We are a components maker and want to sell a complete machine under our own name. It is a six-axis collaborative robot arm with a soft hand, for firms that pack and serve pastries and sweets at tables where people work too.

1. Volume: 6,000 arms a year.
2. Payload 5 kg at the tool face. Reach 850 mm from the base axis to the tool axis, with the tool pointing down.
3. Every axis turns a full turn either way, at up to 180°/s.
4. The tool returns to a taught point within ±0.05 mm.
5. The hand takes soft goods 40 to 100 mm across without bruising them. A light at the fingertips tells people that it is live.
6. If power is cut at rest, in any pose, the loaded arm holds itself and the tool sinks no more than 30 mm.
7. Forces on the tool are measured in every direction, up to 50 N and 10 N m. The arm will be assessed to ISO 10218-1.
8. Mass with hand and mount: 25 kg at most, so that one fitter can lift it.
9. The customer's table has four M8 threads on a 132 mm circle in its steel frame, and four M5 threads on a 146 mm square around them. Whatever is fastened there stays within 220 mm square.
10. Tool face to ISO 9409-1-50-4-M6, since customers also own other tools.
11. Our control box gives 48 V DC and 570 W at most. Valves at the table give air at up to 4 bar.
12. Protection IP54, indoors, 0 to 50 °C.
13. A fitter can change any joint at the customer's with hand tools. Arm and joints go back at their old angle without measuring.
14. Our works cast, forge, press, machine, weld, mould and assemble. Regular suppliers cover heat treatment, coatings, gears, bearings, motors, electronics, rubber, springs, wire, profiles, textiles and printed parts.

## Design

**What 5 kg at full stretch asks of the shoulder**

I begin with the links: 425 mm for the upper arm, 392.2 for the forearm and 99.7 from there to the tool axis. With the tool pointing down, that puts the load 917 mm from the shoulder axis. The tool also stands 133 mm to the side, so the largest radius is √(917² + 133²) = 927 mm. At the 850 asked for, the elbow is still bent and the arm can still be steered.

The load alone makes 5 × 9.81 × 0.917 = 45 N m. The arm's own weight adds about 62 by my estimate of the link masses, so the shoulder must hold 107 N m. A tool slanted at 45° brings the load out to 958 mm and the sum to about 109.

No motor that fits a slim joint gives this directly: a frameless one of 85 mm gives 1.6 N m. A planetary gearbox with 3 arcminutes of play would let the tool wander 0.8 mm at 917 mm, against the ±0.05 wanted. So I take a strain wave gear, size 25, 100 to 1. At 70 % efficiency the motor gives 1.6 × 100 × 0.7 = 112 N m and the gear bears a mean of 108. Peaks go to 150. At 3,000 rpm the joint turns at 180°/s.

Six joints of this size would be simplest to make. But each wrist joint would then weigh some 2.4 kg more, and three of them at about 0.85 m add 60 N m to a shoulder that has none to spare. The wrists therefore get a second size: barrel 77 mm instead of 116, gear size 14, motor 0.25 N m. With 5 kg at the tool face, the worst lever about wrist 1 is √(99.7² + 99.6²) = 141 mm, or 6.9 N m. The wrists' own weight brings it to about 9.5, against 11 lasting and 28 peak.

**Where the arm runs**

The upper arm stands 138 mm beside the base axis, and the elbow brings the forearm back to 7. If the elbow stepped outward instead, the forearm would lie 269 mm out and its clamp would reach 315. Now the widest point short of the wrists is the crown of a lid, at about 210.

The links are aluminium tubes, and stiffness sizes them. On the 86 × 3 upper tube, 5 kg makes about 35 N m. Over 245 mm that tilts the arm by 35,000 × 245 / (70,000 × 674,000) = 0.00018 rad, or 0.13 mm at the tool. A 60 × 3 tube would give three times as much. Each tube is bonded over 19.5 mm to its ends, with a key pin to fix the angle.

**One joint, six times**

From output to lid the order is always the same: flange, crossed roller bearing, gear, front shaft bearing, motor, rear bearing, brake, and the board between two encoder rings. A crossed roller bearing takes thrust, side load and tilt in one row, only 13 mm high on the large joint. The motor shaft is hollow, and a cable tube fixed to the output flange runs through it. So the wires stay inside, and the tube carries the output's angle to the board. There a 19-bit magnetic ring resolves 2π × 917 / 524,288 = 0.011 mm at the tool.

A friction disc brake would catch at any angle, but for 1.6 N m its coil would have to overcome a spring of 1.6 / (2 × 0.0158 × 0.35) = 145 N. I use a small sprung pin that rises between the teeth of a star wheel on the motor shaft. The solenoid holds it down, so lost power sets it. With four teeth the shaft could turn 90° before it is caught, which is 0.9° at the joint. With the tool slanted about 70° from straight down, the worst pose for the fingertips, shoulder, elbow and wrist 1 together would then let them sink by 0.0157 × (1,112 + 687 + 295) = 33 mm. So the large joints have twelve teeth and are caught within 0.3°, and the wrists have eight and are caught within 0.45°. The tool face, whose worst slant is 45°, then sinks by 0.00524 × (958 + 533) + 0.00785 × 141 = 9 mm. The star sits in a greased slip clutch that spares the gear: 2 faces × 417 N × 15.8 mm × 0.12 = 1.6 N m, or about 158 at the joint.

**Joining links so that a fitter can part them**

Large connections have radial teeth, drawn together by a two-part V clamp with two M5 screws. One tooth is wider than the rest, so the arm goes together at one angle only. The clamp is 13.8 mm deep. In a 77 mm barrel it would leave a neck of only 46 mm, so the wrists have a 68 mm spigot with six radial M3 instead. At 28 N m each carries 28 / 0.034 / 6 = 137 N. One screw is off its pitch and fixes the angle. Rubber bands cover all these seams. A 3 mm plate under the foot stays on the table and holds two pins, so the arm finds its old place if its cable leaves on the old side.

**A hand that gives way**

Hard jaws would need force control to spare a pastry. Four air muscles under a silicone skin yield by themselves. A leaf spring on each muscle's back turns its shortening into bending, and opposite tips move from 15 to 123 mm apart. Four 3 V lamps in series run on the tool connector's 12 V and shine through the skin.

Behind the tool face, a hub on three spokes with two strain gauge bridges each gives the six force components.

**Making 6,000 a year**

All three large joints share one housing, so 18,000 a year justify a die casting. It needs about 1° of draft and some 0.4 mm of stock on the seats. Gear and shaft bearing seats are then fine-bored to run on one axis within 0.02. The elbow is a closed bend that no steel core can leave, so it is cast in a gravity die round a sand core. Base, clamps and steel output flanges are forged and machined, lids injection moulded, bands pressed in rubber. Gears, motors, bearings, seals, encoder parts, muscles and connectors are bought.

**Wires and air**

Power and bus run as four twisted wires from board to board. Behind the elbow a 3 A fuse allows thinner ones. On the large joints the power stage's 4.5 W go through an aluminium bridge into the rear cap, at 2.5 K/W an 11 K rise. Air stays outside: two 4 mm lines to a coupling at wrist 1, then one 3 mm hose with a loop for each wrist.

**Assembly and service**

Each joint is built and tested aside with its own wires. The first joint is clamped to the foot and plugged from below, and the foot is bolted down. Then the arm grows outward: clamp or screw, draw the band over the seam, plug, tie. Lids, hoses and hand come last. To change a joint, the fitter opens the lids, unplugs, and undoes the connections on both sides. For the base joint the foot comes off its plate first, since that plug lies underneath.

**Against the brief**

- Volume: 6 × 6,000 = 36,000 joints a year; whether your works can build and test them has to be worked out.
- Payload and reach: the 850 mm are met, with 927. At 850 the load makes 5 × 9.81 × 0.840 = 41 N m and the arm at most 62, in all 103 against a lasting 108. The 62 must be worked out from the drawn links before the payload counts as met. Fully stretched, the shoulder needs 107 to 109 N m against a lasting 108, so lifting there draws on the peak. A 5 kg load held 166 mm below the tool face makes 13.9 N m at the wrist, beyond its lasting 11. The controller must limit lasting loads there to (11 − 3.4) / (9.81 × 0.284) = 2.7 kg.
- Full turns: missed at the elbow, where the links meet at about 160° by estimate. Missed at the shoulder too: the rim of the elbow joint's lid, 59.3 mm from its axis, meets the table at 90° + asin((165.5 − 59.3) / 425) = 104° from upright. There are no hard stops, so the controller keeps each joint within the turns that its wires allow, and the hand off the arm. A full turn at the elbow needs forearm and wrists outside the upper arm, 269 mm out or more: will about 160° either way do? At the shoulder a full turn needs the same, or the forearm meets the base, and also an axis more than 425 + 59.3 = 484.3 mm above the table: are 104° enough?
- Speed: 180°/s without margin; to be tested under load. At its peak of 150 N m a large joint gets no more than 570 × 0.7 / 150 = 2.66 rad/s, or 152°/s, out of the 570 W.
- Repeatability: to be tested.
- Goods: the span is met, 15 to 123 mm for 40 to 100; gentleness is to be tested. The fingertip light is there, but one broken lamp darkens all four, so the controller must watch their current.
- Power cut: to be tested. By geometry the tool face sinks 9 mm and the fingertips 0.00524 × (1,112 + 687) + 0.00785 × 295 = 12 in the worst pose, and what the clutches slip in the catch comes on top. With 5 kg held there the shoulder needs about 116 N m. A disc spring of 0.6 mm sheet could let it slip from 110, so the sheet is 0.7 and it slips from 135 at the least. With 30 % of the 116, 35, lost in the gear, it slips 0.3° × (116 − 35) / (135 + 35 − 116) = 0.45°, or 9 mm at the fingertips, 1,112 mm out. The elbow holds about 57 N m by estimate and slips 0.3° × (57 − 17) / (135 + 17 − 57) = 0.13°, or 2 mm. Wrist 1 needs 13.9 + 2.6 = 16.5 N m and the hand's weight, about 17.3 in all. With 0.35 mm sheet it could slip from 18; with 0.4 it slips from 25, by 0.45° × (17.3 − 5.2) / (25 + 5.2 − 17.3) = 0.42°, or 2 mm. Together that is 12 + 9 + 2 + 2 = 25 mm of the 30. A joint forced against its pin loads a large gear with 270 N m at most and a small one with 49, and they bear 284 and 54 for a moment. Slip and gear load both rest on the guessed 30 % loss, which must be measured on back-driven gears before release. Each drive board also shorts its motor as power fails, on stored charge, which slows the fall; the sum doesn't count on it. Catch and holding are to be tested on every arm.
- Force sensing: to be tested. Full payload plus a 0.4 kg hand already weighs 53 N, over the 50 N range. So the tool board's amplifiers are set for 53 + 50 = 103 N, and 8 + 10 = 18 N m with the load held 166 mm from the tool face, to feel a touch under full load. At 18 N m the most loaded spoke bears about 3.5 N m at its root by estimate. That makes 3,500 / (5 × 5.8² / 6) = 125 MPa, and 7075-T6 yields at some 480. Over 500 million load changes it bears only about 160, and less at the fillets, so the spokes' life is still to be calculated.
- ISO 10218-1: to be assessed. A second processor on each joint board can cut the drive.
- Mass: met, 21.9 kg of the 25.
- Table: met, 194 mm square of the 220, on the given threads. Tool face: met, four M6 on a 50 mm circle, register 63, recess 31.5.
- Power: one large joint at peak and full speed takes 150 × 3.14 = 471 W before losses and 471 / 0.7 = 673 W with the gear's, so the controller caps its speed as well as sharing out the 570 W; to be tested. Air: met, the muscles are made for 4 bar and the fittings for 10.
- IP54 and 0 to 50 °C: to be tested.
- Joint exchange: met at the joints by the wide tooth and the odd screw. The foot also fits half a turn round, so one pin and its hole must move to another radius.
- Hoses: missed. At the ends of a full turn the wrist loops bend tighter than hose makers advise. I treat them as wear parts. So that none bursts beside people, the loops must grow until they keep the makers' bend radius, and will stand out further. Each loop's length and path at both ends of its turn have to be worked out.

What follows is still drawn with the tight hose loops, and I won't release it before they are put right and the ranges of elbow and shoulder are settled with you.

design.py (build123d, millimetres) builds the pieces and their assembly, and ends with product, the parts list, where each made piece names the folder of its shop programs. Its other words: bodies: what moves as one, the first standing still; joins: how the copies of a body hold; joints: a tree, each at 0 in the pose drawn; stops: copies that meet at the end of a range; couples: gears, screws, belts and cables; springs: their two ends; cables: drawn only; order: each copy with the way it comes from, and how far; show: about six seconds of the product at work; stands: false if it is held, hung or bolted down; mounted: what a wall, door or bench holds; bends: pressed aside as the other moves; limbs: a latch, tab or flap that bends as part of its piece; yearly: how many are made in a year; spec: the ratings, loads, sizes and flows of such a product; drives: what moves each axis; tools: tool points with their payload; harnesses: wires and cables with their ends, holds and runs, cut to length; tolerances: datums, sizes and fits that matter, by piece. Part 1 of 4:

FILE: design.py
"""Six-axis collaborative arm, 5 kg payload and 850 mm reach, with a soft four-finger hand."""

import math
from functools import cache
from types import SimpleNamespace as Sizes

from build123d import *


# Axis distances
SHOULDER_HEIGHT = 162.5
UPPER_ARM = 425
FOREARM = 392.2
UPPER_OFFSET = 138  # upper tube beside axis 1
FOREARM_OFFSET = 7  # forearm tube beside axis 1
WRIST_OFFSET = 133.3  # axis 5 beside axis 1
WRIST_LENGTH = 99.7
TOOL_LENGTH = 99.6

BASE_TURN = 64  # way of the cable exit
UPPER_LEAN = 21
FOREARM_DROP = 10.5
WRIST_1_TURN = 15
WRIST_2_TURN = 89
WRIST_3_TURN = 20

# Joint modules. Origin where the joint's axis crosses its side port's; z toward the lid, x toward the port.
LARGE = Sizes(
    name="Large", r=58, out=72, port=66, band=13,  # barrel radius, middles of the two bands, their width
    rim=40, slope=20, top=70, tip=2, blend=24,  # lid: seat on the axis, its slope, crown, its slope; blend of the port
    post_r=48, posts=(45, 135, 225, 315), legs=(135, 225, 315), standoff=12, well_floor=2.6, lid_screw=12,
    skirt=54.5, inner=55.5, floor=-33, sleeve_wall=3.2, ribs=(75, 105, 165, 195, 255, 285),
    roller=(60, 90, 13), roller_pitch=74.2, roller_d=4.9, main_seal=(70, 78, 4),
    retainer_r=50, retainer_n=12, pocket=(47.6, 53.7), nut=58, clamp_t=3, recess=10,
    spline=(85, 10), spline_r=37.5, spline_n=12, spline_screw=(4, 16), pitch_d=63.5,  # strain wave size 25
    cup=21.8, cup_boss=(40, 5.5), cup_bore=20, cup_r=15, cup_n=10, cup_screw=(5, 16), web_t=7.5,
    stack=15, winding=5.5, air_d=63, rotor_bore=51, stack_rim=2.2, magnet_end=1, collar=0.9,  # frameless motor 85, stacked to order
    ball=(30, 42, 7), rear_out=1.2, shaft_seal=(30, 37, 4), shaft_bore=20, shaft_r=12.5, tube=(15, 1), tube_bearing=(15, 21, 4),
    tail=25, clip=(23.9, 1.2), washer_d=38, clutch=(35, 0.7, 1), star_t=2, star_n=12, pin_r=30,  # DIN 471 25 x 1.2; disc spring's diameter, sheet and fitted height
    motor_ring=44, output_ring=34, poles=(2, 1.5), board_r=52, board_flat=42, cover_hole=22, tie_r=17, lead_turn=90, tube_turn=270,
    cap_boss=43.5, cap_flat=45, mount_y=-12)  # the tie mount stands aside, so that the plug from the port passes it
SMALL = Sizes(
    name="Small", r=38.5, out=53.7, port=46, band=8,
    rim=24, slope=22, top=59, tip=0, blend=20,
    post_r=30.5, posts=(60, 180, 300), legs=(60, 300), standoff=10, well_floor=1.6, lid_screw=6,
    skirt=36, inner=36.3, floor=-29, sleeve_wall=2.7, ribs=(90, 135, 225, 270),
    roller=(30, 55, 10), roller_pitch=41.5, roller_d=4, main_seal=(38, 46, 4),
    retainer_r=31.5, retainer_n=6, pocket=(29.6, 35.2), nut=28, clamp_t=2.5, recess=6.5,
    spline=(50, 6), spline_r=22, spline_n=6, spline_screw=(3, 12), pitch_d=35.6,  # strain wave size 14
    cup=18.5, cup_boss=(23, 3), cup_bore=11, cup_r=8.5, cup_n=9, cup_screw=(3, 8), web_t=6,
    stack=8, winding=4, air_d=35, rotor_bore=26, stack_rim=1.6, magnet_end=2, collar=1.7,  # frameless motor 50 x 8
    ball=(20, 27, 4), rear_out=0, shaft_seal=(20, 25, 3), shaft_bore=11.5, shaft_r=8, tube=(10, 1), tube_bearing=(10, 12, 10),
    tail=16, clip=(15.2, 1), washer_d=24, clutch=(23, 0.4, 0.55), star_t=1.5, star_n=8, pin_r=19.5,  # DIN 471 16 x 1; brake
    motor_ring=29, output_ring=29, poles=(1.28, 1.28), board_r=34.5, board_flat=28, cover_hole=15, tie_r=11, lead_turn=120, tube_turn=240,
    cap_boss=26, cap_flat=28, mount_y=9)
WRIST_2_PORT = WRIST_OFFSET - FOREARM_OFFSET - SMALL.out
RETAINER_T, RETAINER_GAP = 5.5, 0.2  # the gap lets the retainer bear on the outer roller ring
NUT_PITCH, NUT_RELIEF, NUT_HOLE, CUP_RIM = 0.75, 1.5, 2.5, 1  # ring nut on the inner roller ring; rim that centres the flexspline
BALL_SEAT_PLAY, JOURNAL_TIGHT, RUN_GAP = 0.01, 0.007, 0.5  # seats H6, journals k5; room beside a turning ring
SHIM_T, END_PLAY = 0.5, 0.03  # the shim behind the rear bearing is picked to leave the shaft 0.02 to 0.05 of end play
PILOT_PLAY, GRIP_T, JOURNAL_FILLET = 0.01, 0.15, 1  # pilots of gear and rear cap; friction shim under the flexspline; foot of the seal's journal
TUBE_GROUND, TUBE_FLAT, TUBE_SEAT_TIGHT = 0.04, 0.25, 0.016  # taken off the cable tube all round and under the set screw; its bearing's seat
BUSH_WALL, BUSH_L, BUSH_RIM = 0.85, 4, 1.5  # bell mouths of the cable tube
TIE_TURN, TIE_HOLE, TIE_BRIDGE, TIE_EDGE = 240, 2.8, 3, 1.6  # holes for cable ties and for the tie mount's barb
MOUNT_W, MOUNT_WALL, MOUNT_JAW, MOUNT_EYE = 4, 1, 4.5, (1.2, 3)  # tie mount on a drive board's edge
MOUNT_OUT = 2 * MOUNT_WALL + MOUNT_EYE[0]
CAP_T, CAP_PILOT, CAP_FLANGE = 8.5, 2.5, 3
WASHER_T, TAIL_FLAT, STAR_TIP, STAR_TAPER = 0.8, 0.8, 3, 12
PIN_D, PIN_L, PIN_BORE, PIN_HOLLOW, PIN_SEAT, PIN_SPARE, PIN_STROKE = 7, 8, 4.5, 6, 7.5, 0.4, 2.4  # brake pin
GUIDE_D, GUIDE_TIGHT, GUIDE_FLOOR, GUIDE_VENT = 9, 0.03, 0.8, 2  # its hardened guide
SOLENOID_D, SOLENOID_H, SOLENOID_OUT, PLUNGER_D, PLUNGER_CONE, ROD_D = 12, 9, 1.5, 5, 30, 2  # the rod bears beside the pin's middle
SPRING_D, SPRING_WIRE, SPRING_COILS, SPRING_FREE = 4.2, 0.35, 6, 11  # 2 N with the brake off, 1 N with it set
BOARD_T, LOWER_STANDOFF, STUD, COVER_T = 1.6, 14, 8, 1
LEG_W, LEG_BEND, FOOT, BEND_K = 6.6, 1, 3.3, 0.38  # a cover plate's leg, its inside radius, and its foot to each side of the post
LEG_ROOT = FOOT + 2 * LEG_BEND + COVER_T
SINK_X, SINK_Y, SINK_FOOT, SINK_WEB = (-18, 18), (23, 41.5), 10, 4.5  # heat bridge under a large board's power stage
SINK_SCREW_X, SINK_WELL, PAD_X, PAD_T, PAD_SLOT = 13.5, (6, 3.3), (-17.5, 9), 2.2, (12, 4)  # its screws; the pad, with a slot for the motor socket's pins
RING_T, RING_GAP, READER = 2, 1.5, (5, 1)  # encoder rings, their distance from the board, reader chips
POLE_PAIRS, TRACK_PITCH = 32, 3.6  # of a ring's outer track; the nonius track inside it has one pair less
RING_HUB, SET_SCREW_Z, SET_SCREW_TURN = (3.5, 6.5), 4, 150  # wall and height of the output ring's hub, its set screw
LEAD_SLOT = 8  # way for the motor leads
LID_WALL, LID_BEAD, GASKET_T, GASKET_GAP = 2.2, 3.5, 2, 1.35  # the foam is squeezed by a third
LID_FILLET = 1.4  # where the screw bosses run into crown and wall
GASKET_W, LID_LIP = 3.05, (0.3, 1)  # the lip round the gasket: its inside beyond the barrel, and its depth
LID_ROWS = [(0, 0), (0.12, 0.3), (0.25, 0.6), (0.38, 0.93), (0.5, 1.3), (0.7, 2.1), (0.84, 3.4), (0.94, 5.8), (0.985, 9), (1, 12.5)]  # share of the height, inset
LID_PANEL = (24, 29, 0.45)  # width, upper edge and height of the field on a small lid's tall side
DRAFT, STOCK, POCKET_WEB = 1, 0.4, 5.6  # of the die castings


def lay_out(j):
    """Heights of the faces in a joint, from the output to the lid."""
    j.end = -j.out + j.band / 2 + 0.5
    j.roller0 = j.end + RETAINER_T
    j.roller1 = j.roller0 + j.roller[2]
    j.cup0 = j.roller1 + j.clamp_t
    j.cup_seat = j.cup0 - GRIP_T
    j.spline0 = j.cup0 + j.cup
    j.spline1 = j.spline0 + j.spline[1]
    j.web = j.spline1 + j.web_t
    j.shaft0 = j.spline0 + 3.7
    j.ball0 = j.spline1 + j.shaft_seal[2] + RUN_GAP
    j.ball1 = j.ball0 + j.ball[2]
    j.stack0 = j.ball1 + RUN_GAP + j.collar + j.magnet_end
    j.stack1 = j.stack0 + j.stack
    j.cap0 = j.stack1 + j.winding + 1
    j.sleeve = j.cap0 + CAP_PILOT
    j.cap1 = j.cap0 + CAP_T
    j.star0 = j.cap1 + 1
    j.clip0 = j.star0 + j.star_t + WASHER_T + j.clutch[2]
    j.board0 = j.sleeve + CAP_FLANGE + LOWER_STANDOFF
    j.board1 = j.board0 + BOARD_T
    j.cover0 = j.board1 + j.standoff
    j.tube0 = -j.out + j.recess + 1.5
    j.tube1 = j.board1 + RING_GAP + RING_HUB[1]
    j.rear0 = j.cap0 - j.rear_out
    j.rod_r = j.pin_r + SOLENOID_OUT
    j.readers = [POLE_PAIRS * pole / math.pi - TRACK_PITCH / 2 for pole in j.poles]


lay_out(LARGE)
lay_out(SMALL)
SINK_H = LARGE.board0 - PAD_T - LARGE.cap1
SINK_SCREWS = [(side * SINK_SCREW_X, SINK_Y[1] - SINK_FOOT / 2) for side in (-1, 1)]

# Clamped connections. Origin in the middle of the clamp; the toothed side lies above, the side with cavities below.
ARM = Sizes(r=58, lip=45.5, neck=42.5, bore=39, teeth=16, screw_r=51.5)
FORE = Sizes(r=46, lip=33.5, neck=30.5, bore=27, teeth=10, screw_r=39.3)
FLANK = 30  # slope of teeth and lips
LIP_HALF, TOOTH_FOOT, TOOTH_TOP, TOOTH_APEX, CAVITY_FACE = 2.7, 1.4, 0.7, 1.2, 1
ODD_TOOTH, ODD_CAVITY = 3.5, 4  # so much wider to each side that it enters no other cavity; it does not bear
CLAMP_W, CLAMP_GAP, CLAMP_SEAT, FLAT_RING_T = 12.4, 1.3, 5.6, 1.2
CLAMP_SEAL = (11.4, 5.1, 2)  # length, hole, thickness; squeezed in the clamp's split

# Screwed connections, with the same origin
SPIGOT_R, SPIGOT_DEPTH, SLEEVE_R, SLEEVE_BORE = 34, 5, 37.3, 32.5
WRIST_LANDS, ODD_SCREW = [7.5 + 60 * k for k in range(6)], 8  # one screw stands off its pitch and clocks the connection
WRIST_SCREWS = [WRIST_LANDS[0] + ODD_SCREW, *WRIST_LANDS[1:]]  # all six countersunk
FLAT_RING_TIGHT = 1.2  # the rubber rings are stretched on
SEAL_LIP, SEAL_SQUEEZE = 0.7, 0.35  # each edge is a lip that presses on the wear ring or the shoulder beside it
WRIST_SCREW_R = 37.1  # face of their heads
NOTCH_R, NOTCH_D = 33.5, 16  # driver's way past a small flange

# Base and mounting plate
PLATE_W, PLATE_R, PLATE_PITCH, PLATE_SINK, PLATE_SPARE, SPARE_D = 194, 2, 146, 9.3, (59, -57), 6
PLATE_T, TABLE_SCREW, BASE_BOLT, BASE_PIN_L = 3, (5, 12), (8, 30), 10  # the base's bolts pass the plate and draw on the table's steel frame
BASE_D, BASE_RIM, BASE_BLEND, BASE_BORE, BASE_CIRCLE, BASE_PIN_R = 149, 19, 20, 106, 132, 62
BASE_H = SHOULDER_HEIGHT - LARGE.out
SCALLOP_FLOOR, SCALLOP_APEX, SCALLOP_R, SCALLOP_OPEN, BOLT_SEAT, BOLT_WELL = 22, 58.5, 12, 55, 16, 13.5
GLAND_Z, GLAND_X, BASE_PIN_HOLE, BASE_PIN_DEPTH = 16, 70, 8.05, 9
FOOT_SCREW_R, FOOT_POCKET, FOOT_THREAD, EARTH_TURN, EARTH_LUG = 57, (16, 7), 8.5, 20, 0.8  # screws under the foot, for earth and cable bracket
BRACKET_W, BRACKET_T, BRACKET_TURN, BRACKET_TIES, PAIR_X = 14, 1.5, -20, (22, -32), -5  # places of its two ties, and of the plug pair between them
FOOT_POCKETS = (EARTH_TURN, BRACKET_TURN, BRACKET_TURN + 180)

# Tubes and elbow
UPPER_TUBE, FOREARM_TUBE = (86, 3), (75, 2.5)  # walls
FLARE_RIM, FLARE_NECK, FLARE_BLEND, FLARE_EDGE = 9.5, 20, 6, 2
FLARE_L, LAP, GLUE_GAP = 24, 20, 0.06  # bonded lap
KEY_PIN, KEY_TIGHT, KEY_AT, KEY_PROUD, KEYWAY_L = (3, 6), 0.01, 4, 1, 6.5  # a pin in each bonded end stands in a keyway inside the tube
ELBOW_OUT = UPPER_OFFSET - FOREARM_OFFSET - LARGE.out
ELBOW_PORT, ELBOW_WALL = 66.5, 4.5  # wall
UPPER_TUBE_L = UPPER_ARM - 2 * (LARGE.port + FLARE_L)
FOREARM_COLLAR, FOREARM_END = SMALL.band / 2 + 0.2, SMALL.band / 2 + 1.4  # faces of the collar that the tube stops on
FOREARM_TUBE_L = FOREARM - ELBOW_PORT - FLARE_L - SMALL.port - FOREARM_END

# Tool flange, ISO 9409-1-50-4-M6. Origin on the tool face, z toward the wrist.
TOOL_R, TOOL_CIRCLE, TOOL_REGISTER, TOOL_RECESS, TOOL_PIN = 38, 50, 63, 31.5, 6
TOOL_PLATE_T, REGISTER_H, RECESS_H = 11.5, 6.5, 6.2
TOOL_THREAD, TOOL_DRILLED, TOOL_PIN_DEPTH = 8.5, 10.1, 6.5  # blind, so that nothing passes the sensor's seal
TOOL_BAND = TOOL_LENGTH - SMALL.out
FLEX0, FLEX1, FLEX_HUB, FLEX_RING, SPOKE_W, HUB_SCREW_R = 12.2, 18, 14, 24, 5, 9.5  # force-torque flexure
SPOKES, SPOKE_FILLET, GAUGE_R = (60, 180, 300), 2.1, (FLEX_HUB + FLEX_RING) / 2
GAUGE, GRID, GRID_PITCH = (10, 4.6, 0.3), 1.5, (7, 2.6)  # foil along a spoke; its grids lie at both roots and both edges
SENSOR_FLOOR, SENSOR_SCREW_R, TOOL_BOARD_R, TOOL_STANDOFF = 21, 28, 32, 12
SENSOR_BORE = 50  # clears the corners of the gauges by 0.9
SENSOR_SEAL = (66, 74, 1)  # foam, squeezed to 0.7
TOOL_BOARD0 = SENSOR_FLOOR + TOOL_STANDOFF
TOOL_TIE = (3, 210)  # where the wires from the wrist are tied to the board
SOCKET_Z, SOCKET_X, SOCKET_FLAT = 26, 37, 16

# Hand, with the tool flange's origin
SKIN_WALL, TIP_VENT, CUFF_NOTCH = 1.6, 3, 13  # hole of a core's pin, way past the connector
PALM_ROWS = [(58, 40, 29.3), (36, 40, 29.3), (14, 40, 29.3), (-8, 40, 29), (-31, 46, 25)]  # z, reach at a finger, at a valley
PALM_HALF = 10.7
FINGER_ROWS = [(56, -55, 10.5, -52, 10.5), (61.5, -76, 41, -67, 10), (62, -106, 42.5, -103, 10),  # back x, z, front x, z, half width
               (58.5, -140, 39.5, -136, 9.5), (53, -166, 34.5, -162, 9.5), (51, -178, 34, -176, 8.5)]
THUMB, THUMB_BALL = 1, [(36, -31), (17, -47)]  # the left finger has a root of its own; reach and z of the palm, which is rounded off beside it
THUMB_ROWS = [(30, 16, 4, 4, 8), (41, 4, 4, -8, 9), (52, -22, 4, -24, 12), (54, -28, 4, -40, 13), (57, -50, 2, -58, 12), (61.5, -76, 44, -67, 10), *FINGER_ROWS[2:]]
THUMB_WEB = (4, 5)  # its rows whose front lies on the web's lower edge
FINGER_RANGE = [-15, 15]  # opposite tips stand 15 to 123 apart
PALM_RECESS, PALM_FLOORS, PALM_NOTCH = 26, (-5, -14), 20  # pockets above and below the air passages; notches round the flange screws
PALM_R, PALM_H, AIR_Z, PALM_SEAT, INLET, INLET_X = 35, 24, -9.5, 13, 20, 34.4
ROOT, ROOT_LEAN, ROOT_SEAT = (30.7, -21), 19, (20, 0.6)  # spot face of a finger
STEM_L, STEM_D, STEM_BORE, STEM_PLUG, STEM_COLLAR, STEM_SCREW, STEM_NOTCH = 44, 7, 2.5, (6, 5), (17, 3), 7.3, 3.2
STEM_SEAL, STEM_GROOVE = (4, 1), (4.4, 2, 3.4)  # O-ring; its groove's diameter and flanks
MUSCLE_D, MUSCLE_BORE, MUSCLE_BEND, MUSCLE_ARC, CUFF, TIP_HEAD = 10.5, 6, 145, 34, 8, 2
LEAF, LEAF_OUT, FERRULE, FERRULE_RIM = (5, 0.6), 4.2, (10.1, 11.1), 0.5  # the leaf's back from the muscle's middle; sleeve as crimped
LAMP_D, LAMP_ENTRY = 5, (14, -30)
FITTING_D, FITTING_H, FITTING_REACH = 10.5, 12, 18.5
DOUGHNUT_D, DOUGHNUT_T, DOUGHNUT_Z = 72, 27, -166
DOUGHNUT_CLEAR = 70  # how far the hand lifts from it

# Outside lines
HOSE_D, STRAP_W, STRAP_T, STRAP_GAP = 4, 10, 1.5, 6.8
UPPER_STRAP, UPPER_HOSES = 297, 186  # along the tube, round the tube
FOREARM_STRAP, FOREARM_HOSES = 232, 90
COIL_D, COIL_WIRE, COIL_TURNS, COIL_PITCH = 32, 5, 23, 6.2  # coiled hose that hangs at the upper strap
COIL_SAG, COIL_LEAN, COIL_ASIDE, COIL_DROP = 280, 6, 17, 34
COUPLING_Z, COUPLING_TURN, PLUG_D, PLUG_L = -45, 172, 11, 21  # Y-shaped coupling at wrist 1: its foot along the barrel and round it; its two plugs
COUPLING_MEET, COUPLING_ARMS = (-4, 35), [(52, -3), (30, 30)]  # where its passages meet, from the foot; length and slant of each arm
COUPLING_STEM = (12, 205)  # the same for the outlet
COUPLING, COUPLING_FORK, COUPLING_FILLET = (12, 11), 7.5, 2.6  # width and thickness of an arm; the fork beside the lower mouth
COUPLING_FOOT, COUPLING_EYE, COUPLING_TIE = (8, 10, 6.2), (4.2, 3.6), (3.6, 1, 3.3)  # the eye's diameter and height; the tie's width, thickness and lift
HOSE_BORE, PORT_THREAD, BARB_HEX, BARB_L = 2.5, 7.5, (7, 3), 5  # M5 ports
HAND_HOSE_D, HAND_HOSE_BORE = 3, 2
CLIP_BASE, CLIP_EYE, CLIP_HIGH = (10, 1.5), (6, 5), 7  # hose clip: its round base; diameter and width of its eye, and the eye's height
CLIP_ON_NECK, CLIP_ON_BARREL = (38.1, 105, 44, -40), (SMALL.r, 68, -43, 80)  # on wrist 2's port and wrist 3's barrel: radius, angle, height, and the eye's slant

EDGE_BREAK = 0.5
PITCH = {2: 0.4, 3: 0.5, 4: 0.7, 5: 0.8, 6: 1, 8: 1.25}
CLEAR = {2: 2.4, 3: 3.4, 4: 4.5, 5: 5.5, 6: 6.6, 8: 9}
HEAD = {2: (3.8, 1.5), 3: (5.5, 2.5), 4: (7, 3), 5: (8.5, 4), 6: (10, 5), 8: (13, 6)}  # ISO 4762: head, key
FLIP = Rot(180, 0, 0)
UP = (Align.CENTER, Align.CENTER, Align.MIN)
DOWN = (Align.CENTER, Align.CENTER, Align.MAX)


# ---------------------------------------------------------------- Common features

def tan(angle):
    return math.tan(math.radians(angle))


def polar(r, angle, z=0):
    return (r * math.cos(math.radians(angle)), r * math.sin(math.radians(angle)), z)


def frame(origin, x, z):
    return Location(Plane(origin=origin, x_dir=x, z_dir=z))


def radial(r, angle=0, z=0):
    """A place on a barrel, with its z pointing outward and its x along the barrel."""
    return frame(polar(r, angle, z), (0, 0, 1), polar(1, angle))


def chamfered(profile):
    """The corners (r, z) of a turned profile; a third number chamfers that corner, or if negative is its radius."""
    points = []
    for k, p in enumerate(profile):
        cut = len(p) > 2 and p[2] > 0
        for q in (profile[k - 1], profile[(k + 1) % len(profile)]) if cut else ():
            share = p[2] / math.dist(p[:2], q[:2])
            points.append((p[0] + (q[0] - p[0]) * share, p[1] + (q[1] - p[1]) * share))
        points += [p] * (not cut)
    return points


def section(profile, plane=Plane.XZ):
    with BuildSketch(plane) as sketch:
        with BuildLine():
            Polyline(*(p[:2] for p in chamfered(profile)), close=True)
        make_face()
        for r, z, radius in (p for p in chamfered(profile) if len(p) > 2):
            fillet(vertices().sort_by_distance((r, z, 0))[0], -radius)
    return sketch.sketch


def turned(profile):
    with BuildPart() as piece:
        revolve(section(profile), Axis.Z)
    return piece.part


def ring_profile(bore, outside, height, z=0):
    return [(bore / 2, z), (outside / 2, z), (outside / 2, z + height), (bore / 2, z + height)]


def ring(bore, outside, height, z=0):
    return turned(ring_profile(bore, outside, height, z))


def drilled(d, depth):
    Cylinder(d / 2, depth, align=DOWN, mode=Mode.SUBTRACT)


def tapped(d, depth):
    """Blind thread, drilled three pitches deeper."""
    drilled(d, depth)
    drilled(d - PITCH[d], depth + 3 * PITCH[d])


def countersunk(d, head, depth):
    """Clearance hole with a 90 degree seat for a head whose face lies on z = 0."""
    drilled(CLEAR[d], depth)
    with Locations((0, 0, 0.5)):
        Cone(0, head / 2 + 0.5, head / 2 + 0.5, align=DOWN, mode=Mode.SUBTRACT)


# ---------------------------------------------------------------- Clamped connections

def lip_root(c):
    return LIP_HALF + (c.lip - c.neck) * tan(FLANK)


def toothed_lip(c):
    """From the bore over the teeth and the lip to the neck."""
    return [(c.bore, -TOOTH_TOP), (c.lip, -TOOTH_TOP), (c.lip, LIP_HALF), (c.neck, lip_root(c)), (c.neck, LARGE.band / 2)]


def cavity_lip(c, z=0):
    """From the neck over the lip and the face with the cavities to the bore."""
    return [(c.neck, z - LARGE.band / 2), (c.neck, z - lip_root(c)), (c.lip, z - LIP_HALF), (c.lip, z + CAVITY_FACE), (c.bore, z + CAVITY_FACE)]


def vees(c, odd=ODD_CAVITY):
    """The radial V bars that are teeth on one side and cavities on the other; the first is wider and clocks the joint."""
    high = TOOTH_FOOT + TOOTH_APEX
    with BuildPart() as bars:
        for k in range(c.teeth):
            wide = odd * (k == 0)
            tip = [(-TOOTH_APEX, wide), (-TOOTH_APEX, -wide)][:1 + (k == 0)]
            outline = [(TOOTH_FOOT, high / tan(FLANK) + wide), *tip, (TOOTH_FOOT, -high / tan(FLANK) - wide)]
            extrude(section(outline, Plane(radial(c.bore - 2, 360 * k / c.teeth))), c.lip - c.bore + 3, dir=polar(1, 360 * k / c.teeth))
    return bars.part


def tooth_gaps(c):
    with BuildPart() as gaps:
        add(ring(2 * c.bore - 1, 2 * c.lip + 1, TOOTH_FOOT + TOOTH_TOP + 0.2, -TOOTH_TOP - 0.2))
        add(vees(c, ODD_TOOTH), mode=Mode.SUBTRACT)
    return gaps.part


def clamp_profile(c):
    jaw, root = c.neck + 0.7, c.lip + 0.5
    half = [(c.r - 1, CLAMP_W / 2, 0.3), (jaw, CLAMP_W / 2), *((r, LIP_HALF + (c.lip - r) * tan(FLANK)) for r in (jaw, root))]
    return half + [(p[0], -p[1], *p[2:]) for p in reversed(half)]


def clamp_half(c, threaded):
    with BuildPart() as half:
        revolve(section(clamp_profile(c)), Axis.Z)
        split(bisect_by=Plane.ZX.offset(CLAMP_GAP / 2))
        for x in (-c.screw_r, c.screw_r):
            with Locations(frame((x, CLAMP_GAP / 2, 0), (1, 0, 0), (0, -1, 0))):
                if threaded:
                    tapped(5, 11.5)
                else:
                    drilled(CLEAR[5], c.r)
        for side in () if threaded else (-1, 1):  # seats of the heads, open to the outside
            with BuildSketch(Plane.XZ.offset(-CLAMP_SEAT)):
                SlotCenterPoint((side * c.r, 0), (side * c.screw_r, 0), 9)
            extrude(amount=-c.r, mode=Mode.SUBTRACT)
    return half.part


def make_arm_clamp_half():
    return clamp_half(ARM, False)


def make_arm_clamp_tapped_half():
    return clamp_half(ARM, True)


def make_forearm_clamp_half():
    return clamp_half(FORE, False)


def make_forearm_clamp_tapped_half():
    return clamp_half(FORE, True)


def make_clamp_seal():
    length, hole, thickness = CLAMP_SEAL
    with BuildPart() as pad:
        with BuildSketch():
            RectangleRounded(length, CLAMP_W, 1)
            Circle(hole / 2, mode=Mode.SUBTRACT)
        extrude(amount=thickness / 2, both=True)
    return pad.part


def flat_ring(r, band):
    inner, outer, half = r - FLAT_RING_TIGHT / 2, r + FLAT_RING_T, band / 2 + SEAL_SQUEEZE
    relief = outer - inner - SEAL_LIP
    return turned([(inner, -half, relief), (outer, -half), (outer, half), (inner, half, relief)])


def make_arm_flat_ring():
    return flat_ring(ARM.r - 1, LARGE.band)


def make_forearm_flat_ring():
    return flat_ring(FORE.r - 1, LARGE.band)


def make_wrist_flat_ring():
    return flat_ring(SLEEVE_R, SMALL.band)


# ---------------------------------------------------------------- Housings

def rim_plane(j, lift=0):
    return Plane(Pos(0, 0, j.rim + lift) * Rot(0, -j.slope, 0))


def port_neck(j, length):
    """The side port, lofted from a saddle just under the barrel's skin to a circle."""
    under, rails = j.r - 0.3, []
    for k in range(32):
        c, s, _ = polar(1, 180 + k * 360 / 32)
        ball, waist = 1.2 + (min(length - j.r, 8) - 1.5) * 0.8, j.r - 0.2 - 0.9 * s ** 4
        ball += (j.blend - ball) * s * s
        y, z = (waist + ball) * s, (waist + ball) * c
        x, share = math.sqrt((under + ball) ** 2 - y * y), under / (under + ball)
        rails.append([Vector(x * share, y * share, z), Vector(math.sqrt(under ** 2 - (waist * s) ** 2), waist * s, waist * c),
                      Vector((x + length) / 2, (j.r - 0.2) * s, (j.r - 0.2) * c), Vector(length, (j.r - 0.2) * s, (j.r - 0.2) * c)])

    def hoop(points):
        return Wire([Edge.make_spline(points, periodic=True, parameters=list(range(33)))])

    hoops = [hoop([a * (1 - t) ** 3 + b * 3 * t * (1 - t) ** 2 + c * 3 * t * t * (1 - t) + d * t ** 3 for a, b, c, d in rails])
             for t in (0, 0.2, 0.4, 0.6, 0.8, 1)]
    inside = hoop([Vector(0, d.Y / 4, d.Z / 4) for *_, d in rails])
    return Solid(Shell([Face(inside), *Shell.make_loft([inside, hoops[0]], True).faces(), *Shell.make_loft(hoops).faces(), Face(hoops[-1])])).fix()


def housing_skin(j, port):
    with BuildPart() as skin:
        with Locations((0, 0, j.end)):
            Cylinder(j.r, j.top + 10 - j.end, align=UP, rotation=(0, 0, 180))
        add(port_neck(j, port - j.band / 2))
        split(bisect_by=rim_plane(j), keep=Keep.BOTTOM)
    return skin.part


def housing_room(j):
    """All that lies inside the outer wall, from the floor up."""
    high = j.rim + j.r * tan(j.slope)
    with BuildPart() as room:
        with Locations((0, 0, j.floor)):
            Cone(j.inner - (high - j.floor) * tan(DRAFT), j.inner + 5 * tan(DRAFT), high + 5 - j.floor, align=UP, rotation=(0, 0, 180))
    return room.part


def motor_sleeve(j):
    """Sleeve round gear and stator, with its web, bearing hub, ribs and screw posts, as cast."""
    seat, top, ledge = j.spline[0] / 2, j.sleeve + STOCK, j.spline[0] / 2 - j.stack_rim + 0.7
    outer, hub, seal = seat + j.sleeve_wall, j.ball[1] / 2, j.shaft_seal[1] / 2 - STOCK
    with BuildPart() as sleeve:
        revolve(section([(0, j.floor), (outer + (top - j.floor) * tan(DRAFT), j.floor), (outer, top), (seat - 0.3, top),
                         (seat - 0.7, j.stack0 + STOCK), (ledge, j.stack0 + STOCK), (ledge - 0.3, j.web), (hub + 3.2, j.web), (hub + 3, j.ball1),
                         (hub - STOCK, j.ball1), (hub - 0.7, j.ball0 + STOCK), (seal, j.ball0 + STOCK), (seal - 0.3, j.spline1 - STOCK),
                         (0, j.spline1 - STOCK)]), Axis.Z)
        for angles, width, high in ((j.posts, 6, top), (j.ribs, 1.6, j.rim - j.r * tan(j.slope) - 4)):
            foot = width / 2 + (high - j.floor) * tan(DRAFT)
            for angle in angles:
                blade = section([(j.floor, -foot), (high, -width / 2), (high, width / 2), (j.floor, foot)], Plane(radial(seat + 0.6, angle)))
                extrude(blade, j.r - seat, dir=polar(1, angle))
        add(post_relief(j), mode=Mode.SUBTRACT)
    return sleeve.part


def post_relief(j):
    """Gives the posts draft where they stand above the lid's seat."""
    with BuildPart() as relief:
        revolve(section([(j.inner - 0.9, 0), (j.r + 3, 0), (j.r + 3, j.sleeve + 1), (j.inner - 0.9 - j.sleeve * tan(2), j.sleeve + 1)]), Axis.Z)
        split(bisect_by=rim_plane(j, -0.5))
    return relief.part


def curved_pocket(radii, half, depth, draft):
    """A cast pocket between two radii, with a web half an angle to each side of +x."""
    with BuildPart() as pocket:
        for rise in (0, depth):
            inset = rise * tan(draft)
            with BuildSketch(Plane.XY.offset(rise)):
                with BuildLine():
                    for r in (radii[0] + inset, radii[1] - inset):
                        span = half - math.degrees(math.asin((POCKET_WEB / 2 + inset) / r))
                        CenterArc((0, 0), r, -span, 2 * span)
                    inner, outer = edges()
                    Line(inner @ 0, outer @ 0)
                    Line(inner @ 1, outer @ 1)
                make_face()
                fillet(vertices(), 1)
        loft(ruled=True)
    return pocket.part


def gear_core(j):
    """The cast hollow at the output end, with pockets between the retainer's screws."""
    seat, gear, face = j.roller[1] / 2 - 0.3, j.spline[0] / 2 - 0.3, j.roller0 - STOCK
    with BuildPart() as core:
        revolve(section([(0, j.end), (j.skirt - 0.3, j.end), (j.skirt - 0.6, face), (seat, face), (seat - 0.4, j.roller1 - STOCK),
                         (gear, j.roller1 - STOCK), (gear - 0.6, j.spline1 - STOCK), (0, j.spline1 - STOCK)]), Axis.Z)
        pocket = Pos(0, 0, face) * curved_pocket(j.pocket, 180 / j.retainer_n, j.floor - 2.5 - face, 1.5)
        with PolarLocations(0, j.retainer_n, 180 / j.retainer_n):
            add(pocket)
    return core.part


def port_stub(j):
    """The port's end as cast, about the middle of its band."""
    r, face = (ARM.lip, CAVITY_FACE) if j is LARGE else (SLEEVE_R, j.band / 2)
    return turned([(0, -j.band / 2), (r + 0.6, -j.band / 2), (r + 0.3, face), (0, face)])


def port_core(j, port):
    """The cast hollow of the port; on a large joint also the pockets that thin its cheeks."""
    bore = ARM.bore if j is LARGE else SLEEVE_BORE
    mouth = [(bore, CAVITY_FACE)] if j is LARGE else [(bore, STOCK - SPIGOT_DEPTH), (SPIGOT_R - 0.6, STOCK - SPIGOT_DEPTH), (SPIGOT_R - 0.3, j.band / 2)]
    barrel = radial(port).inverse() * Rot(0, 0, 180)
    gear_cover = barrel * split(ring(0, 2 * j.r - 1, j.r, -j.r), Plane(Pos(-j.r, 0, j.floor + 0.5) * Rot(0, -2, 0)), Keep.BOTTOM, Mode.PRIVATE)
    with BuildPart() as core:
        revolve(section([(0, 8 - port), (bore - (port - 8) * tan(DRAFT), 8 - port), *mouth, (0, mouth[-1][1])]), Axis.Z)
        add(gear_cover, mode=Mode.SUBTRACT)
        for angle in (90, 270) if j is LARGE else ():
            pocket = Pos(0, 0, -j.band / 2) * FLIP * Rot(0, 0, angle) * curved_pocket((ARM.lip + 0.7, j.r - 3.6), 88, 36, 0.8)
            add(pocket - barrel * ring(0, 2 * j.r + 0.6, 4 * j.r, -2 * j.r))
    return core.part


def housing_casting(j, port):
    room = housing_room(j)
    with BuildPart() as casting:
        add(housing_skin(j, port))
        add(radial(port) * port_stub(j))
        add(radial(port) * port_core(j, port), mode=Mode.SUBTRACT)
        add(room, mode=Mode.SUBTRACT)
        add(motor_sleeve(j) & room)
        add(gear_core(j), mode=Mode.SUBTRACT)
    return casting.part


def gear_bores(j):
    """Seats of retainer, output bearing, circular spline and shaft seal, from the output end inward."""
    seat, gear, face = j.roller[1] / 2, (j.spline[0] + PILOT_PLAY) / 2, j.roller0 + RETAINER_GAP
    return [(j.skirt, j.end), (j.skirt, face), (seat + 0.5, face), (seat, face + 0.5), (seat, j.roller1), (gear + 0.4, j.roller1),
            (gear, j.roller1 + 0.4), (gear, j.spline1), (j.shaft_seal[1] / 2 + 0.4, j.spline1), (j.shaft_seal[1] / 2, j.spline1 + 0.4)]


def stator_seat(j):
    return j.spline[0] / 2 + 0.025


def motor_bores(j):
    """Seats of rear cap, stator and front bearing, from the lid inward."""
    seat, hub = stator_seat(j), (j.ball[1] + BALL_SEAT_PLAY) / 2
    return [(j.board_r + 0.5, j.sleeve + 1), (j.board_r + 0.5, j.sleeve), (seat + 0.4, j.sleeve), (seat, j.sleeve - 0.4), (seat, j.stack0),
            (hub + 0.4, j.stack0), (hub + 0.4, j.ball1), (hub, j.ball1 - 0.4), (hub, j.ball0), (j.shaft_seal[1] / 2, j.ball0)]


def wear_ring_profile(j):
    return ring_profile(2 * j.r - 2.68, 2 * j.r, 1.3, -0.5)


def housing(j, port):
    with BuildPart() as body:
        add(housing_casting(j, port))
        revolve(section([(0, j.end), *gear_bores(j), *reversed(motor_bores(j)), (0, j.sleeve + 1)]), Axis.Z, mode=Mode.SUBTRACT)
        add(ring(2 * j.r - 2.6, 2 * j.r + 2, 0.8, j.end), mode=Mode.SUBTRACT)  # seat of the wear ring
        with Locations(Pos(0, 0, j.roller0 + RETAINER_GAP) * FLIP):
            with PolarLocations(j.retainer_r, j.retainer_n):
                tapped(3, 7)
        with Locations((0, 0, j.web)):
            with PolarLocations(j.spline_r, j.spline_n):
                drilled(j.spline_screw[0], j.web_t)
        with Locations(*(polar(j.post_r, a, j.sleeve) for a in j.posts)):
            tapped(3, 6.5)
        if j is LARGE:
            outside = [*cavity_lip(ARM)[:-1], (ARM.lip + 1, CAVITY_FACE), (ARM.lip + 1, -j.band / 2)]
            add(radial(port) * turned(outside), mode=Mode.SUBTRACT)
            add(radial(port) * vees(ARM), mode=Mode.SUBTRACT)
        else:
            add(radial(port) * ring(2 * SLEEVE_R, 2 * SLEEVE_R + 1.6, j.band, -j.band / 2), mode=Mode.SUBTRACT)
            add(radial(port) * turned([(0, j.band / 2), *socket_bore(), (0, -SPIGOT_DEPTH)]), mode=Mode.SUBTRACT)
            with Locations(*(radial(port) * radial(WRIST_SCREW_R, a) for a in WRIST_SCREWS)):
                countersunk(3, 5.5, 5)
    return body.part


def socket_bore(z=0):
    """Seat of a screwed connection's spigot, from its mouth inward."""
    return [(SPIGOT_R + 0.4, z + SMALL.band / 2), (SPIGOT_R, z + SMALL.band / 2 - 0.4), (SPIGOT_R, z - SPIGOT_DEPTH)]


def make_large_housing():
    return housing(LARGE, LARGE.port)


def make_small_housing():
    return housing(SMALL, SMALL.port)


def make_long_small_housing():
    return housing(SMALL, WRIST_2_PORT)


# ---------------------------------------------------------------- Lids

def lid_section(j, share, r, wall=0, lift=0):
    """A section between the sloping seat and the crown that is a circle when seen along the axis."""
    slope = math.atan(tan(j.slope) * (1 - share) + tan(j.tip) * share)
    z = (j.rim + GASKET_GAP) * (1 - share) + (j.top - wall) * share + lift
    with BuildSketch(Plane(Pos(0, 0, z) * Rot(0, -math.degrees(slope), 0))) as sketch:
        Ellipse(r / math.cos(slope), r)
    return sketch.sketch


def lid_dome(j, wall=0):
    with BuildPart() as dome:
        loft([lid_section(j, share, j.r + 0.4 - inset - wall * (1 - (inset / 14) ** 2), wall) for share, inset in LID_ROWS])
    return dome.part


def lid_panel(j):
    width, top, proud = LID_PANEL
    with BuildPart() as panel:
        loft([lid_section(j, max(share, 0.03), j.r + 0.4 + proud - inset) for share, inset in LID_ROWS[:5]])
        with BuildSketch(Plane.YZ):
            Trapezoid(width + 1, top, 88, align=(Align.CENTER, Align.MIN))
        extrude(amount=-2 * j.r, mode=Mode.INTERSECT)
    return panel.part


def lid_skin(j):
    seat = j.cover0 + COVER_T + j.well_floor
    with BuildPart() as skin:
        add(lid_dome(j))
        loft([lid_section(j, 0, j.r + out, lift=lift) for out, lift in ((1.3, -LID_LIP[1]), (1.27, LID_BEAD - 1), (-3.5, LID_BEAD + 1))], ruled=True)
        if j is SMALL:
            add(lid_panel(j))
        for angle in j.posts:  # screw wells; those of a large lid open to the side
            with BuildSketch(Plane(Rot(0, 0, angle) * Pos(j.post_r, 0, seat))):
                if j is LARGE:
                    SlotCenterPoint((6, 0), (0, 0), 6.6)
                else:
                    Circle(3.3)
            extrude(amount=15, taper=-2, mode=Mode.SUBTRACT)
    return skin.part


def lid_room(j):
    floor = j.cover0 + COVER_T
    with BuildPart() as room:
        add(lid_dome(j, LID_WALL))
        with BuildSketch(Plane.XY.offset(floor)):  # bosses round the wells, joined to the wall
            with PolarLocations(j.post_r, len(j.posts), j.posts[0]):
                SlotCenterPoint((6, 0), (0, 0), 9.8)
        extrude(amount=20, taper=-2, mode=Mode.SUBTRACT)
        if j is LARGE:
            fillet(edges(Select.NEW).filter_by_position(Axis.Z, floor + 0.1, j.top + 5), LID_FILLET)
        with Locations(*(polar(j.post_r, a, floor) for a in j.posts)):
            Cone(CLEAR[3] / 2 + 0.1, CLEAR[3] / 2, j.well_floor, align=UP)
    return room.part


def lid_rebate(j):
    """The gasket's seat inside the lid's lip."""
    out, deep = LID_LIP
    with BuildPart() as rebate:
        loft([lid_section(j, 0, j.r + out + 0.1, lift=-2 * deep), lid_section(j, 0, j.r + out)], ruled=True)
    return rebate.part


def lid(j):
    with BuildPart() as cover:
        add(lid_skin(j))
        add(lid_rebate(j), mode=Mode.SUBTRACT)
        add(lid_room(j), mode=Mode.SUBTRACT)
    return cover.part


def lid_gasket(j):
    """Closed-cell foam with an adhesive back; it is stuck in the lid and stays there."""
    stretch, outer = 1 / math.cos(math.radians(j.slope)), j.r + LID_LIP[0]
    with BuildPart() as gasket:
        with BuildSketch():
            Ellipse(outer * stretch, outer)
            Ellipse((outer - GASKET_W) * stretch, outer - GASKET_W, mode=Mode.SUBTRACT)
        extrude(amount=GASKET_T)
    return gasket.part


# ---------------------------------------------------------------- Made pieces inside a joint

def nut_root(j):
    return j.nut / 2 - 0.8 * NUT_PITCH


def output_flange_profile(j):
    """About the middle of the band."""
    shoulder, neck, face, top, tube = j.roller0 + j.out, j.roller1 + j.out, j.cup_seat + j.out, j.cup0 + j.out + CUP_RIM, j.tube[0] / 2
    nut, root, boss = j.nut / 2, nut_root(j), (j.cup_boss[0] + PILOT_PLAY) / 2
    hollow = ARM.bore if j is LARGE else 23
    if j is LARGE:
        rim = [(24, j.recess), (hollow - 8, TOOTH_FOOT + 0.6), (hollow, TOOTH_FOOT + 0.6), *toothed_lip(ARM)]
    else:
        rim = [(9, j.recess), (17, -1), (hollow, -1), (hollow, -SPIGOT_DEPTH), (SPIGOT_R - 0.02, -SPIGOT_DEPTH, 0.4), (SPIGOT_R - 0.02, j.band / 2)]
    return [*rim, (j.main_seal[0] / 2, j.band / 2, -JOURNAL_FILLET), (j.main_seal[0] / 2, shoulder, 0.6), (j.roller[0] / 2, shoulder),
            (j.roller[0] / 2, neck - NUT_RELIEF, 0.5), (root, neck - NUT_RELIEF), (root, neck), (nut, neck), (nut, top, 0.5), (boss, top, 0.3), (boss, face),
            (tube + 0.02, face, 0.3), (tube + 0.02, j.tube0 + j.out), (tube - j.tube[1], j.tube0 + j.out), (tube - j.tube[1], j.recess, 0.3)]


def cup_thread(j):
    """The flexspline's screws, 12.9, get 10.8 N m (large) or 2.4 (small); on the shim, with a friction of 0.4, they pass 650 or 120 N m."""
    d, length = j.cup_screw
    return length - j.cup_boss[1] + 1.5 * PITCH[d]


def output_flange(j):
    with BuildPart() as flange:
        revolve(section(output_flange_profile(j)), Axis.Z)
        with Locations((0, 0, j.cup_seat + j.out)):
            with PolarLocations(j.cup_r, j.cup_n):
                tapped(j.cup_screw[0], cup_thread(j))
        if j is LARGE:
            add(tooth_gaps(ARM), mode=Mode.SUBTRACT)
        else:
            with Locations(*(radial(SPIGOT_R, a) for a in WRIST_SCREWS)):
                tapped(3, 6)
            with Locations(*(polar(NOTCH_R, a + 30, j.band / 2) for a in WRIST_LANDS)):
                drilled(NOTCH_D, 10)
    return flange.part


def bearing_retainer_profile(j):
    seal, outer = j.main_seal[1] / 2, j.skirt - 0.03
    return [(seal, 0, 0.4), (outer, 0), (outer, RETAINER_T, 0.4), (seal - 1, RETAINER_T), (seal - 1, j.main_seal[2]), (seal, j.main_seal[2])]


def bearing_retainer(j):
    with BuildPart() as retainer:
        revolve(section(bearing_retainer_profile(j)), Axis.Z)
        with Locations(FLIP):
            with PolarLocations(j.retainer_r, j.retainer_n):
                CounterBoreHole(CLEAR[3] / 2, 3, 3.1, RETAINER_T)
    return retainer.part


def bearing_clamp_profile(j, bore=0):
    inner, outer, high = (bore or j.nut) / 2, j.main_seal[0] / 2, j.clamp_t + CUP_RIM
    return [(inner, 0), (outer, 0), (outer, high, 0.5), (inner, high)]


def spanner_r(j):
    return (j.nut + j.main_seal[0]) / 4


def bearing_clamp(j):
    with BuildPart() as clamp:  # ring nut for a pin spanner; it holds the inner roller ring on the flange, with thread lock
        revolve(section(bearing_clamp_profile(j)), Axis.Z)
        with Locations((0, 0, j.clamp_t + CUP_RIM)):
            with PolarLocations(spanner_r(j), 4):
                drilled(NUT_HOLE, j.clamp_t)
    return clamp.part


def shaft_seats(j):
    """(radius, from, to) of the ground seats: front journal, rotor, rear journal, encoder ring, and inside the cable tube's bearing."""
    journal, end = (j.ball[0] + JOURNAL_TIGHT) / 2, j.board0 - RING_GAP
    return [(journal, j.shaft0, j.ball1), (j.rotor_bore / 2 - 0.02, j.stack0 - j.magnet_end, j.stack1 + j.magnet_end), (journal, j.rear0, j.star0 - WASHER_T),
            (j.tail / 2 - 0.53, end - RING_T, end), ((j.tube_bearing[1] - TUBE_SEAT_TIGHT) / 2, end - j.tube_bearing[2], end)]


def motor_shaft_profile(j):
    (journal, *_), (rotor, rotor0, rotor1), (*_, tail0), (track, ring0, end), (seat, seat0, _) = shaft_seats(j)
    bore, tail, shoulder = j.shaft_bore / 2, j.tail / 2 - 0.03, j.ball[0] / 2 + (j.ball[1] - j.ball[0]) / 8
    return [(bore, j.shaft0), (journal, j.shaft0, 0.4), (journal, j.ball1), (shoulder, j.ball1), (shoulder, j.ball1 + RUN_GAP),
            (rotor + 1.2, j.ball1 + RUN_GAP), (rotor + 1.2, rotor0), (rotor, rotor0), (rotor, rotor1, 0.5), (shoulder, rotor1),
            (shoulder, j.rear0), (journal, j.rear0), (journal, tail0, 0.3), (tail, tail0),
            (tail, j.clip0 - 0.1), (j.clip[0] / 2, j.clip0 - 0.1), (j.clip[0] / 2, j.clip0 + j.clip[1]), (tail, j.clip0 + j.clip[1]),
            (tail, ring0), (track, ring0), (track, end, 0.3), (seat, end, 0.3), (seat, seat0), (bore, seat0)]


def motor_shaft(j):
    with BuildPart() as shaft:
        revolve(section(motor_shaft_profile(j)), Axis.Z)
        with Locations(Pos(0, 0, j.shaft0) * FLIP):
            with PolarLocations(j.shaft_r, 4):
                tapped(2, 5)
        with Locations((0, 0, j.star0 - WASHER_T)):
            with PolarLocations(j.tail / 2 - TAIL_FLAT, 2, 90):  # flats that drive the friction washers
                Box(2, j.tail, LOWER_STANDOFF, align=(Align.MIN, Align.CENTER, Align.MIN), mode=Mode.SUBTRACT)
    return shaft.part

def rear_cap_profile(j):
    """Its lip takes the gear's thrust toward the lid, through shim and rear bearing; the housing's shoulder takes it the other way."""
    seat, pilot, lip = (j.ball[1] + BALL_SEAT_PLAY) / 2, stator_seat(j) - PILOT_PLAY / 2, j.washer_d / 2 + 0.5
    deep = j.ball[2] - j.rear_out + SHIM_T + END_PLAY
    return [(seat, 0, 0.3), (pilot, 0, 0.4), (pilot, CAP_PILOT), (j.board_r, CAP_PILOT), (j.board_r, CAP_PILOT + CAP_FLANGE),
            (j.cap_boss, CAP_PILOT + CAP_FLANGE), (j.cap_boss, CAP_T, 0.5), (lip, CAP_T), (lip, deep), (seat, deep)]


def wire_ways(j, flat, slot_from):
    """A flat at the port for the wires, and a slot for the motor leads."""
    with Locations((flat, 0)):
        Rectangle(20, 2 * j.r, align=(Align.MIN, Align.CENTER), mode=Mode.SUBTRACT)
    with Locations(Rot(0, 0, j.lead_turn) * Pos(slot_from + 10, 0)):
        SlotCenterToCenter(20, LEAD_SLOT, mode=Mode.SUBTRACT)


def lead_r(j):
    return j.spline[0] / 2 - j.stack_rim - 1.4


def rear_cap(j):
    with BuildPart() as cap:
        revolve(section(rear_cap_profile(j)), Axis.Z)
        with BuildSketch():
            Circle(j.board_r + 1)
            wire_ways(j, j.cap_flat, lead_r(j))
        extrude(amount=CAP_T, mode=Mode.INTERSECT)
        with Locations(*(polar(j.post_r, a) for a in j.posts)):
            Hole(CLEAR[3] / 2)
        with Locations((-j.pin_r, 0)):
            Hole(GUIDE_D / 2)
        if j is LARGE:
            with Locations(*SINK_SCREWS):
                Hole(1.5)  # M3
    return cap.part


def heat_bridge_profile():
    """Corners (y, z) of the extrusion: a foot outside the star wheel, and a web that reaches over it."""
    inner, outer = SINK_Y
    return [(outer - SINK_FOOT, 0), (outer, 0), (outer, SINK_H), (inner, SINK_H), (inner, SINK_H - SINK_WEB), (outer - SINK_FOOT, SINK_H - SINK_WEB)]


def make_heat_bridge():
    """With its pad it leads the 4.5 W of switches and shunts into rear cap and housing, at 2.5 K a watt."""
    with BuildPart() as bridge:
        extrude(section(heat_bridge_profile(), Plane.YZ.offset(SINK_X[0])), SINK_X[1] - SINK_X[0], dir=(1, 0, 0))
        with Locations(*((x, y, SINK_H) for x, y in SINK_SCREWS)):
            CounterBoreHole(CLEAR[3] / 2, SINK_WELL[0] / 2, SINK_WELL[1], SINK_H)
    return bridge.part


def make_thermal_pad():
    """Laid on as a paste; it cures round the parts under the board, and so does not press on them."""
    with BuildPart() as pad:
        with BuildSketch():
            with Locations((sum(PAD_X) / 2, sum(SINK_Y) / 2)):
                RectangleRounded(PAD_X[1] - PAD_X[0], SINK_Y[1] - SINK_Y[0], 1)
            with Locations((0, sum(SINK_Y) / 2)):
                SlotOverall(*PAD_SLOT, rotation=90, mode=Mode.SUBTRACT)
        extrude(amount=PAD_T)
    return pad.part


def cable_tube_profile(j):
    inner, outer, length = j.tube[0] / 2 - j.tube[1], (j.tube[0] - TUBE_GROUND) / 2, j.tube1 - j.tube0
    return [(inner, 0), (outer, 0), (outer, length, 0.4), (inner, length)]


def cable_tube(j):
    with BuildPart() as tube:
        revolve(section(cable_tube_profile(j)), Axis.Z)
        with Locations((j.tube[0] / 2 - TUBE_FLAT, 0, j.tube1 - j.tube0)):  # the encoder ring's set screw finds its angle again on this flat
            Box(1, j.tube[0], RING_HUB[1] - RING_T, align=(Align.MIN, Align.CENTER, Align.MAX), mode=Mode.SUBTRACT)
    return tube.part


def cable_bush_profile(j):
    seat, mouth = j.tube[0] / 2 - j.tube[1] + 0.04, j.tube[0] / 2 - j.tube[1] - BUSH_WALL
    return [(mouth, -BUSH_L), (seat, -BUSH_L, 0.3), (seat, 0), (seat + 0.8, 0), (seat + 0.8, BUSH_RIM), (mouth + 0.05, BUSH_RIM, -1.2)]


def cable_bush(j):
    return turned(cable_bush_profile(j))


def star_outline(j):
    """Corners (x, y, radius) of the star wheel; the solenoid's rod passes outside its tips."""
    tip, root, corners = j.rod_r - ROD_D / 2 - 0.6, j.washer_d / 2 + 1, []
    foot = STAR_TIP / 2 + (tip - root) * tan(STAR_TAPER)
    for k in range(j.star_n):
        tooth = [(root, -foot), (tip, -STAR_TIP / 2), (tip, STAR_TIP / 2), (root, foot), polar(root + 1, 180 / j.star_n)[:2]]
        corners += [(*tuple(Vector(p).rotate(Axis.Z, (k + 0.5) * 360 / j.star_n))[:2], 1) for p in tooth]
    return corners


def star_wheel(j):
    with BuildPart() as wheel:
        with BuildSketch():
            Polygon(*(p[:2] for p in star_outline(j)), align=None)
            fillet(vertices(), 1)
            Circle(j.tail / 2 + 0.05, mode=Mode.SUBTRACT)
        extrude(amount=j.star_t)
    return wheel.part


def washer_hole(j):
    with BuildSketch() as hole:
        Circle(j.tail / 2 + 0.1)
        Rectangle(j.washer_d, j.tail - 2 * TAIL_FLAT + 0.15, mode=Mode.INTERSECT)
    return hole.sketch


def friction_washer(j):
    with BuildPart() as washer:
        Cylinder(j.washer_d / 2, WASHER_T, align=UP)
        extrude(washer_hole(j), WASHER_T, mode=Mode.SUBTRACT)
    return washer.part


def drive_board_outline(j):
    with BuildSketch() as outline:
        Circle(j.board_r)
        wire_ways(j, j.board_flat, j.board_r - 2)
        Circle(j.tube[0] / 2 + 1, mode=Mode.SUBTRACT)
        with Locations((j.board_flat - TIE_EDGE - TIE_HOLE / 2, j.mount_y)):
            Circle(TIE_HOLE / 2, mode=Mode.SUBTRACT)
    return outline.sketch


def drive_board(j):
    with BuildPart() as board:
        extrude(drive_board_outline(j), BOARD_T)
        with Locations(*(polar(j.post_r, a) for a in j.posts), (-j.rod_r, 0, 0)):
            Hole(1.6)
    return board.part


def cover_outline(j, leg=0):
    """Corners (x, y, radius) of the plate over the board, cut back where the plugs stand. At each post it has a leg, this long in the flat, or a forked ear."""
    corners, half = [], 180 // len(j.posts)
    for a in j.posts:
        if a in j.legs:
            prong = [(-LEG_ROOT - 1.5, -LEG_W / 2, 1), (leg - LEG_ROOT, -LEG_W / 2, 2.5 * bool(leg))]
        else:
            prong = [(-6, -5.5, 2.5), (2.2, -4.2, 0.8), (2.2, -1.7, 0.8), (-1.7, -1.7, 1.5)]
        ear = prong + [(x, -y, r) for x, y, r in reversed(prong)]
        corners += [(*tuple(Vector(j.post_r + x, y).rotate(Axis.Z, a))[:2], r) for x, y, r in ear]
        if (a + half) % 360 in (0, j.lead_turn, j.tube_turn):
            corners += [(*polar(j.post_r * 0.6, a + half + turn * (half - 21))[:2], 2) for turn in (-1, 1)]
    return corners


def leg_profile(j):
    """From the plate down to the foot that an upper standoff clamps on the board."""
    root, end, inner, outer = j.post_r - LEG_ROOT, j.post_r + FOOT, -LEG_BEND, -LEG_BEND - COVER_T
    back, front, sole = root + LEG_BEND, root + LEG_BEND + COVER_T, -j.standoff
    return [(root - 1, 0), (back, 0, inner), (back, sole, outer), (end, sole), (end, sole + COVER_T), (front, sole + COVER_T, inner),
            (front, COVER_T, outer), (root - 1, COVER_T)]


def tie_holes(r, angle):
    """Two holes with a bridge between them, on which wires that run toward the axis are tied."""
    return [tuple(Vector(r, side * (TIE_BRIDGE + TIE_HOLE) / 2).rotate(Axis.Z, angle))[:2] for side in (-1, 1)]


def cover_plate(j):
    with BuildPart() as leg:
        extrude(section(leg_profile(j)), LEG_W / 2, both=True)
        fillet(edges().filter_by(Axis.Z).group_by(Axis.X)[-1], 2.5)
        with Locations((j.post_r, 0)):
            Hole(CLEAR[3] / 2)
    with BuildPart() as plate:
        with BuildSketch():
            Polygon(*(p[:2] for p in cover_outline(j)), align=None)
            for x, y, r in (p for p in cover_outline(j) if p[2]):
                fillet(vertices().sort_by_distance((x, y, 0))[0], r)
            Circle(j.cover_hole / 2, mode=Mode.SUBTRACT)
            with Locations(*tie_holes(j.tie_r, TIE_TURN)):
                Circle(TIE_HOLE / 2, mode=Mode.SUBTRACT)
        extrude(amount=COVER_T)
        with Locations(*(Rot(0, 0, a) for a in j.legs)):
            add(leg.part)
    return plate.part


def brake_pin_profile():
    return [(PIN_BORE / 2, 0), (PIN_D / 2 - 0.03, 0, 0.3), (PIN_D / 2 - 0.03, PIN_L, 0.3), (0, PIN_L), (0, PIN_HOLLOW), (PIN_BORE / 2, PIN_HOLLOW)]


def make_brake_pin():
    return turned(brake_pin_profile())


def brake_guide_profile():
    outer, floor = (GUIDE_D + GUIDE_TIGHT) / 2, -PIN_SPARE
    return [(GUIDE_VENT / 2, floor - GUIDE_FLOOR), (outer, floor - GUIDE_FLOOR, 0.4), (outer, PIN_L), (PIN_D / 2, PIN_L), (PIN_D / 2, floor), (GUIDE_VENT / 2, floor)]


def make_brake_guide():
    return turned(brake_guide_profile())


def make_brake_spring():
    return ring(SPRING_D - 2 * SPRING_WIRE, SPRING_D, PIN_HOLLOW + PIN_SPARE)


# ---------------------------------------------------------------- Bought pieces inside a joint

def roller_outer_ring(j):
    p, h, (_, outside, b) = j.roller_pitch / 2 + 0.25, j.roller_d * 0.7, j.roller
    return turned([(p, 0), (outside / 2, 0, 0.6), (outside / 2, b, 0.6), (p, b), (p, b / 2 + h), (p + h, b / 2), (p, b / 2 - h)])


def roller_inner_ring(j):
    """The row of crossed rollers is one ridge on this ring"""
    p, h, (bore, _, b) = j.roller_pitch / 2 + 0.2, j.roller_d * 0.7, j.roller
    return turned([(bore / 2, 0, 0.6), (p, 0), (p, b / 2 - h), (p + h, b / 2), (p, b / 2 + h), (p, b), (bore / 2, b, 0.6)])


def ball_ring(j, outer):
    """The row of balls is one bead on the inner ring"""
    bore, outside, b = j.ball
    pitch, ball = (bore + outside) / 4, (outside - bore) / 8
    seat, gap = (outside / 2, pitch + 0.03) if outer else (bore / 2, pitch - 0.03)
    with BuildPart() as race:
        revolve(section([(seat, 0, 0.3), (gap, 0), (gap, b), (seat, b, 0.3)]), Axis.Z)
        with Locations((0, 0, b / 2)):
            Torus(pitch, ball + 0.05 * outer, mode=Mode.SUBTRACT if outer else Mode.ADD)
    return race.part


def ball_outer_ring(j):
    return ball_ring(j, True)


def ball_inner_ring(j):
    return ball_ring(j, False)


def bearing_shim_size(j):
    return j.washer_d + 1, j.ball[1] - 0.2, SHIM_T


def bearing_shim(j):
    return ring(*bearing_shim_size(j))


def friction_shim_size(j):
    return j.cup_bore, j.cup_boss[0] - 1, GRIP_T


def friction_shim(j):
    with BuildPart() as shim:
        add(ring(*friction_shim_size(j)))
        with PolarLocations(j.cup_r, j.cup_n):
            Hole(CLEAR[j.cup_screw[0]] / 2)
    return shim.part
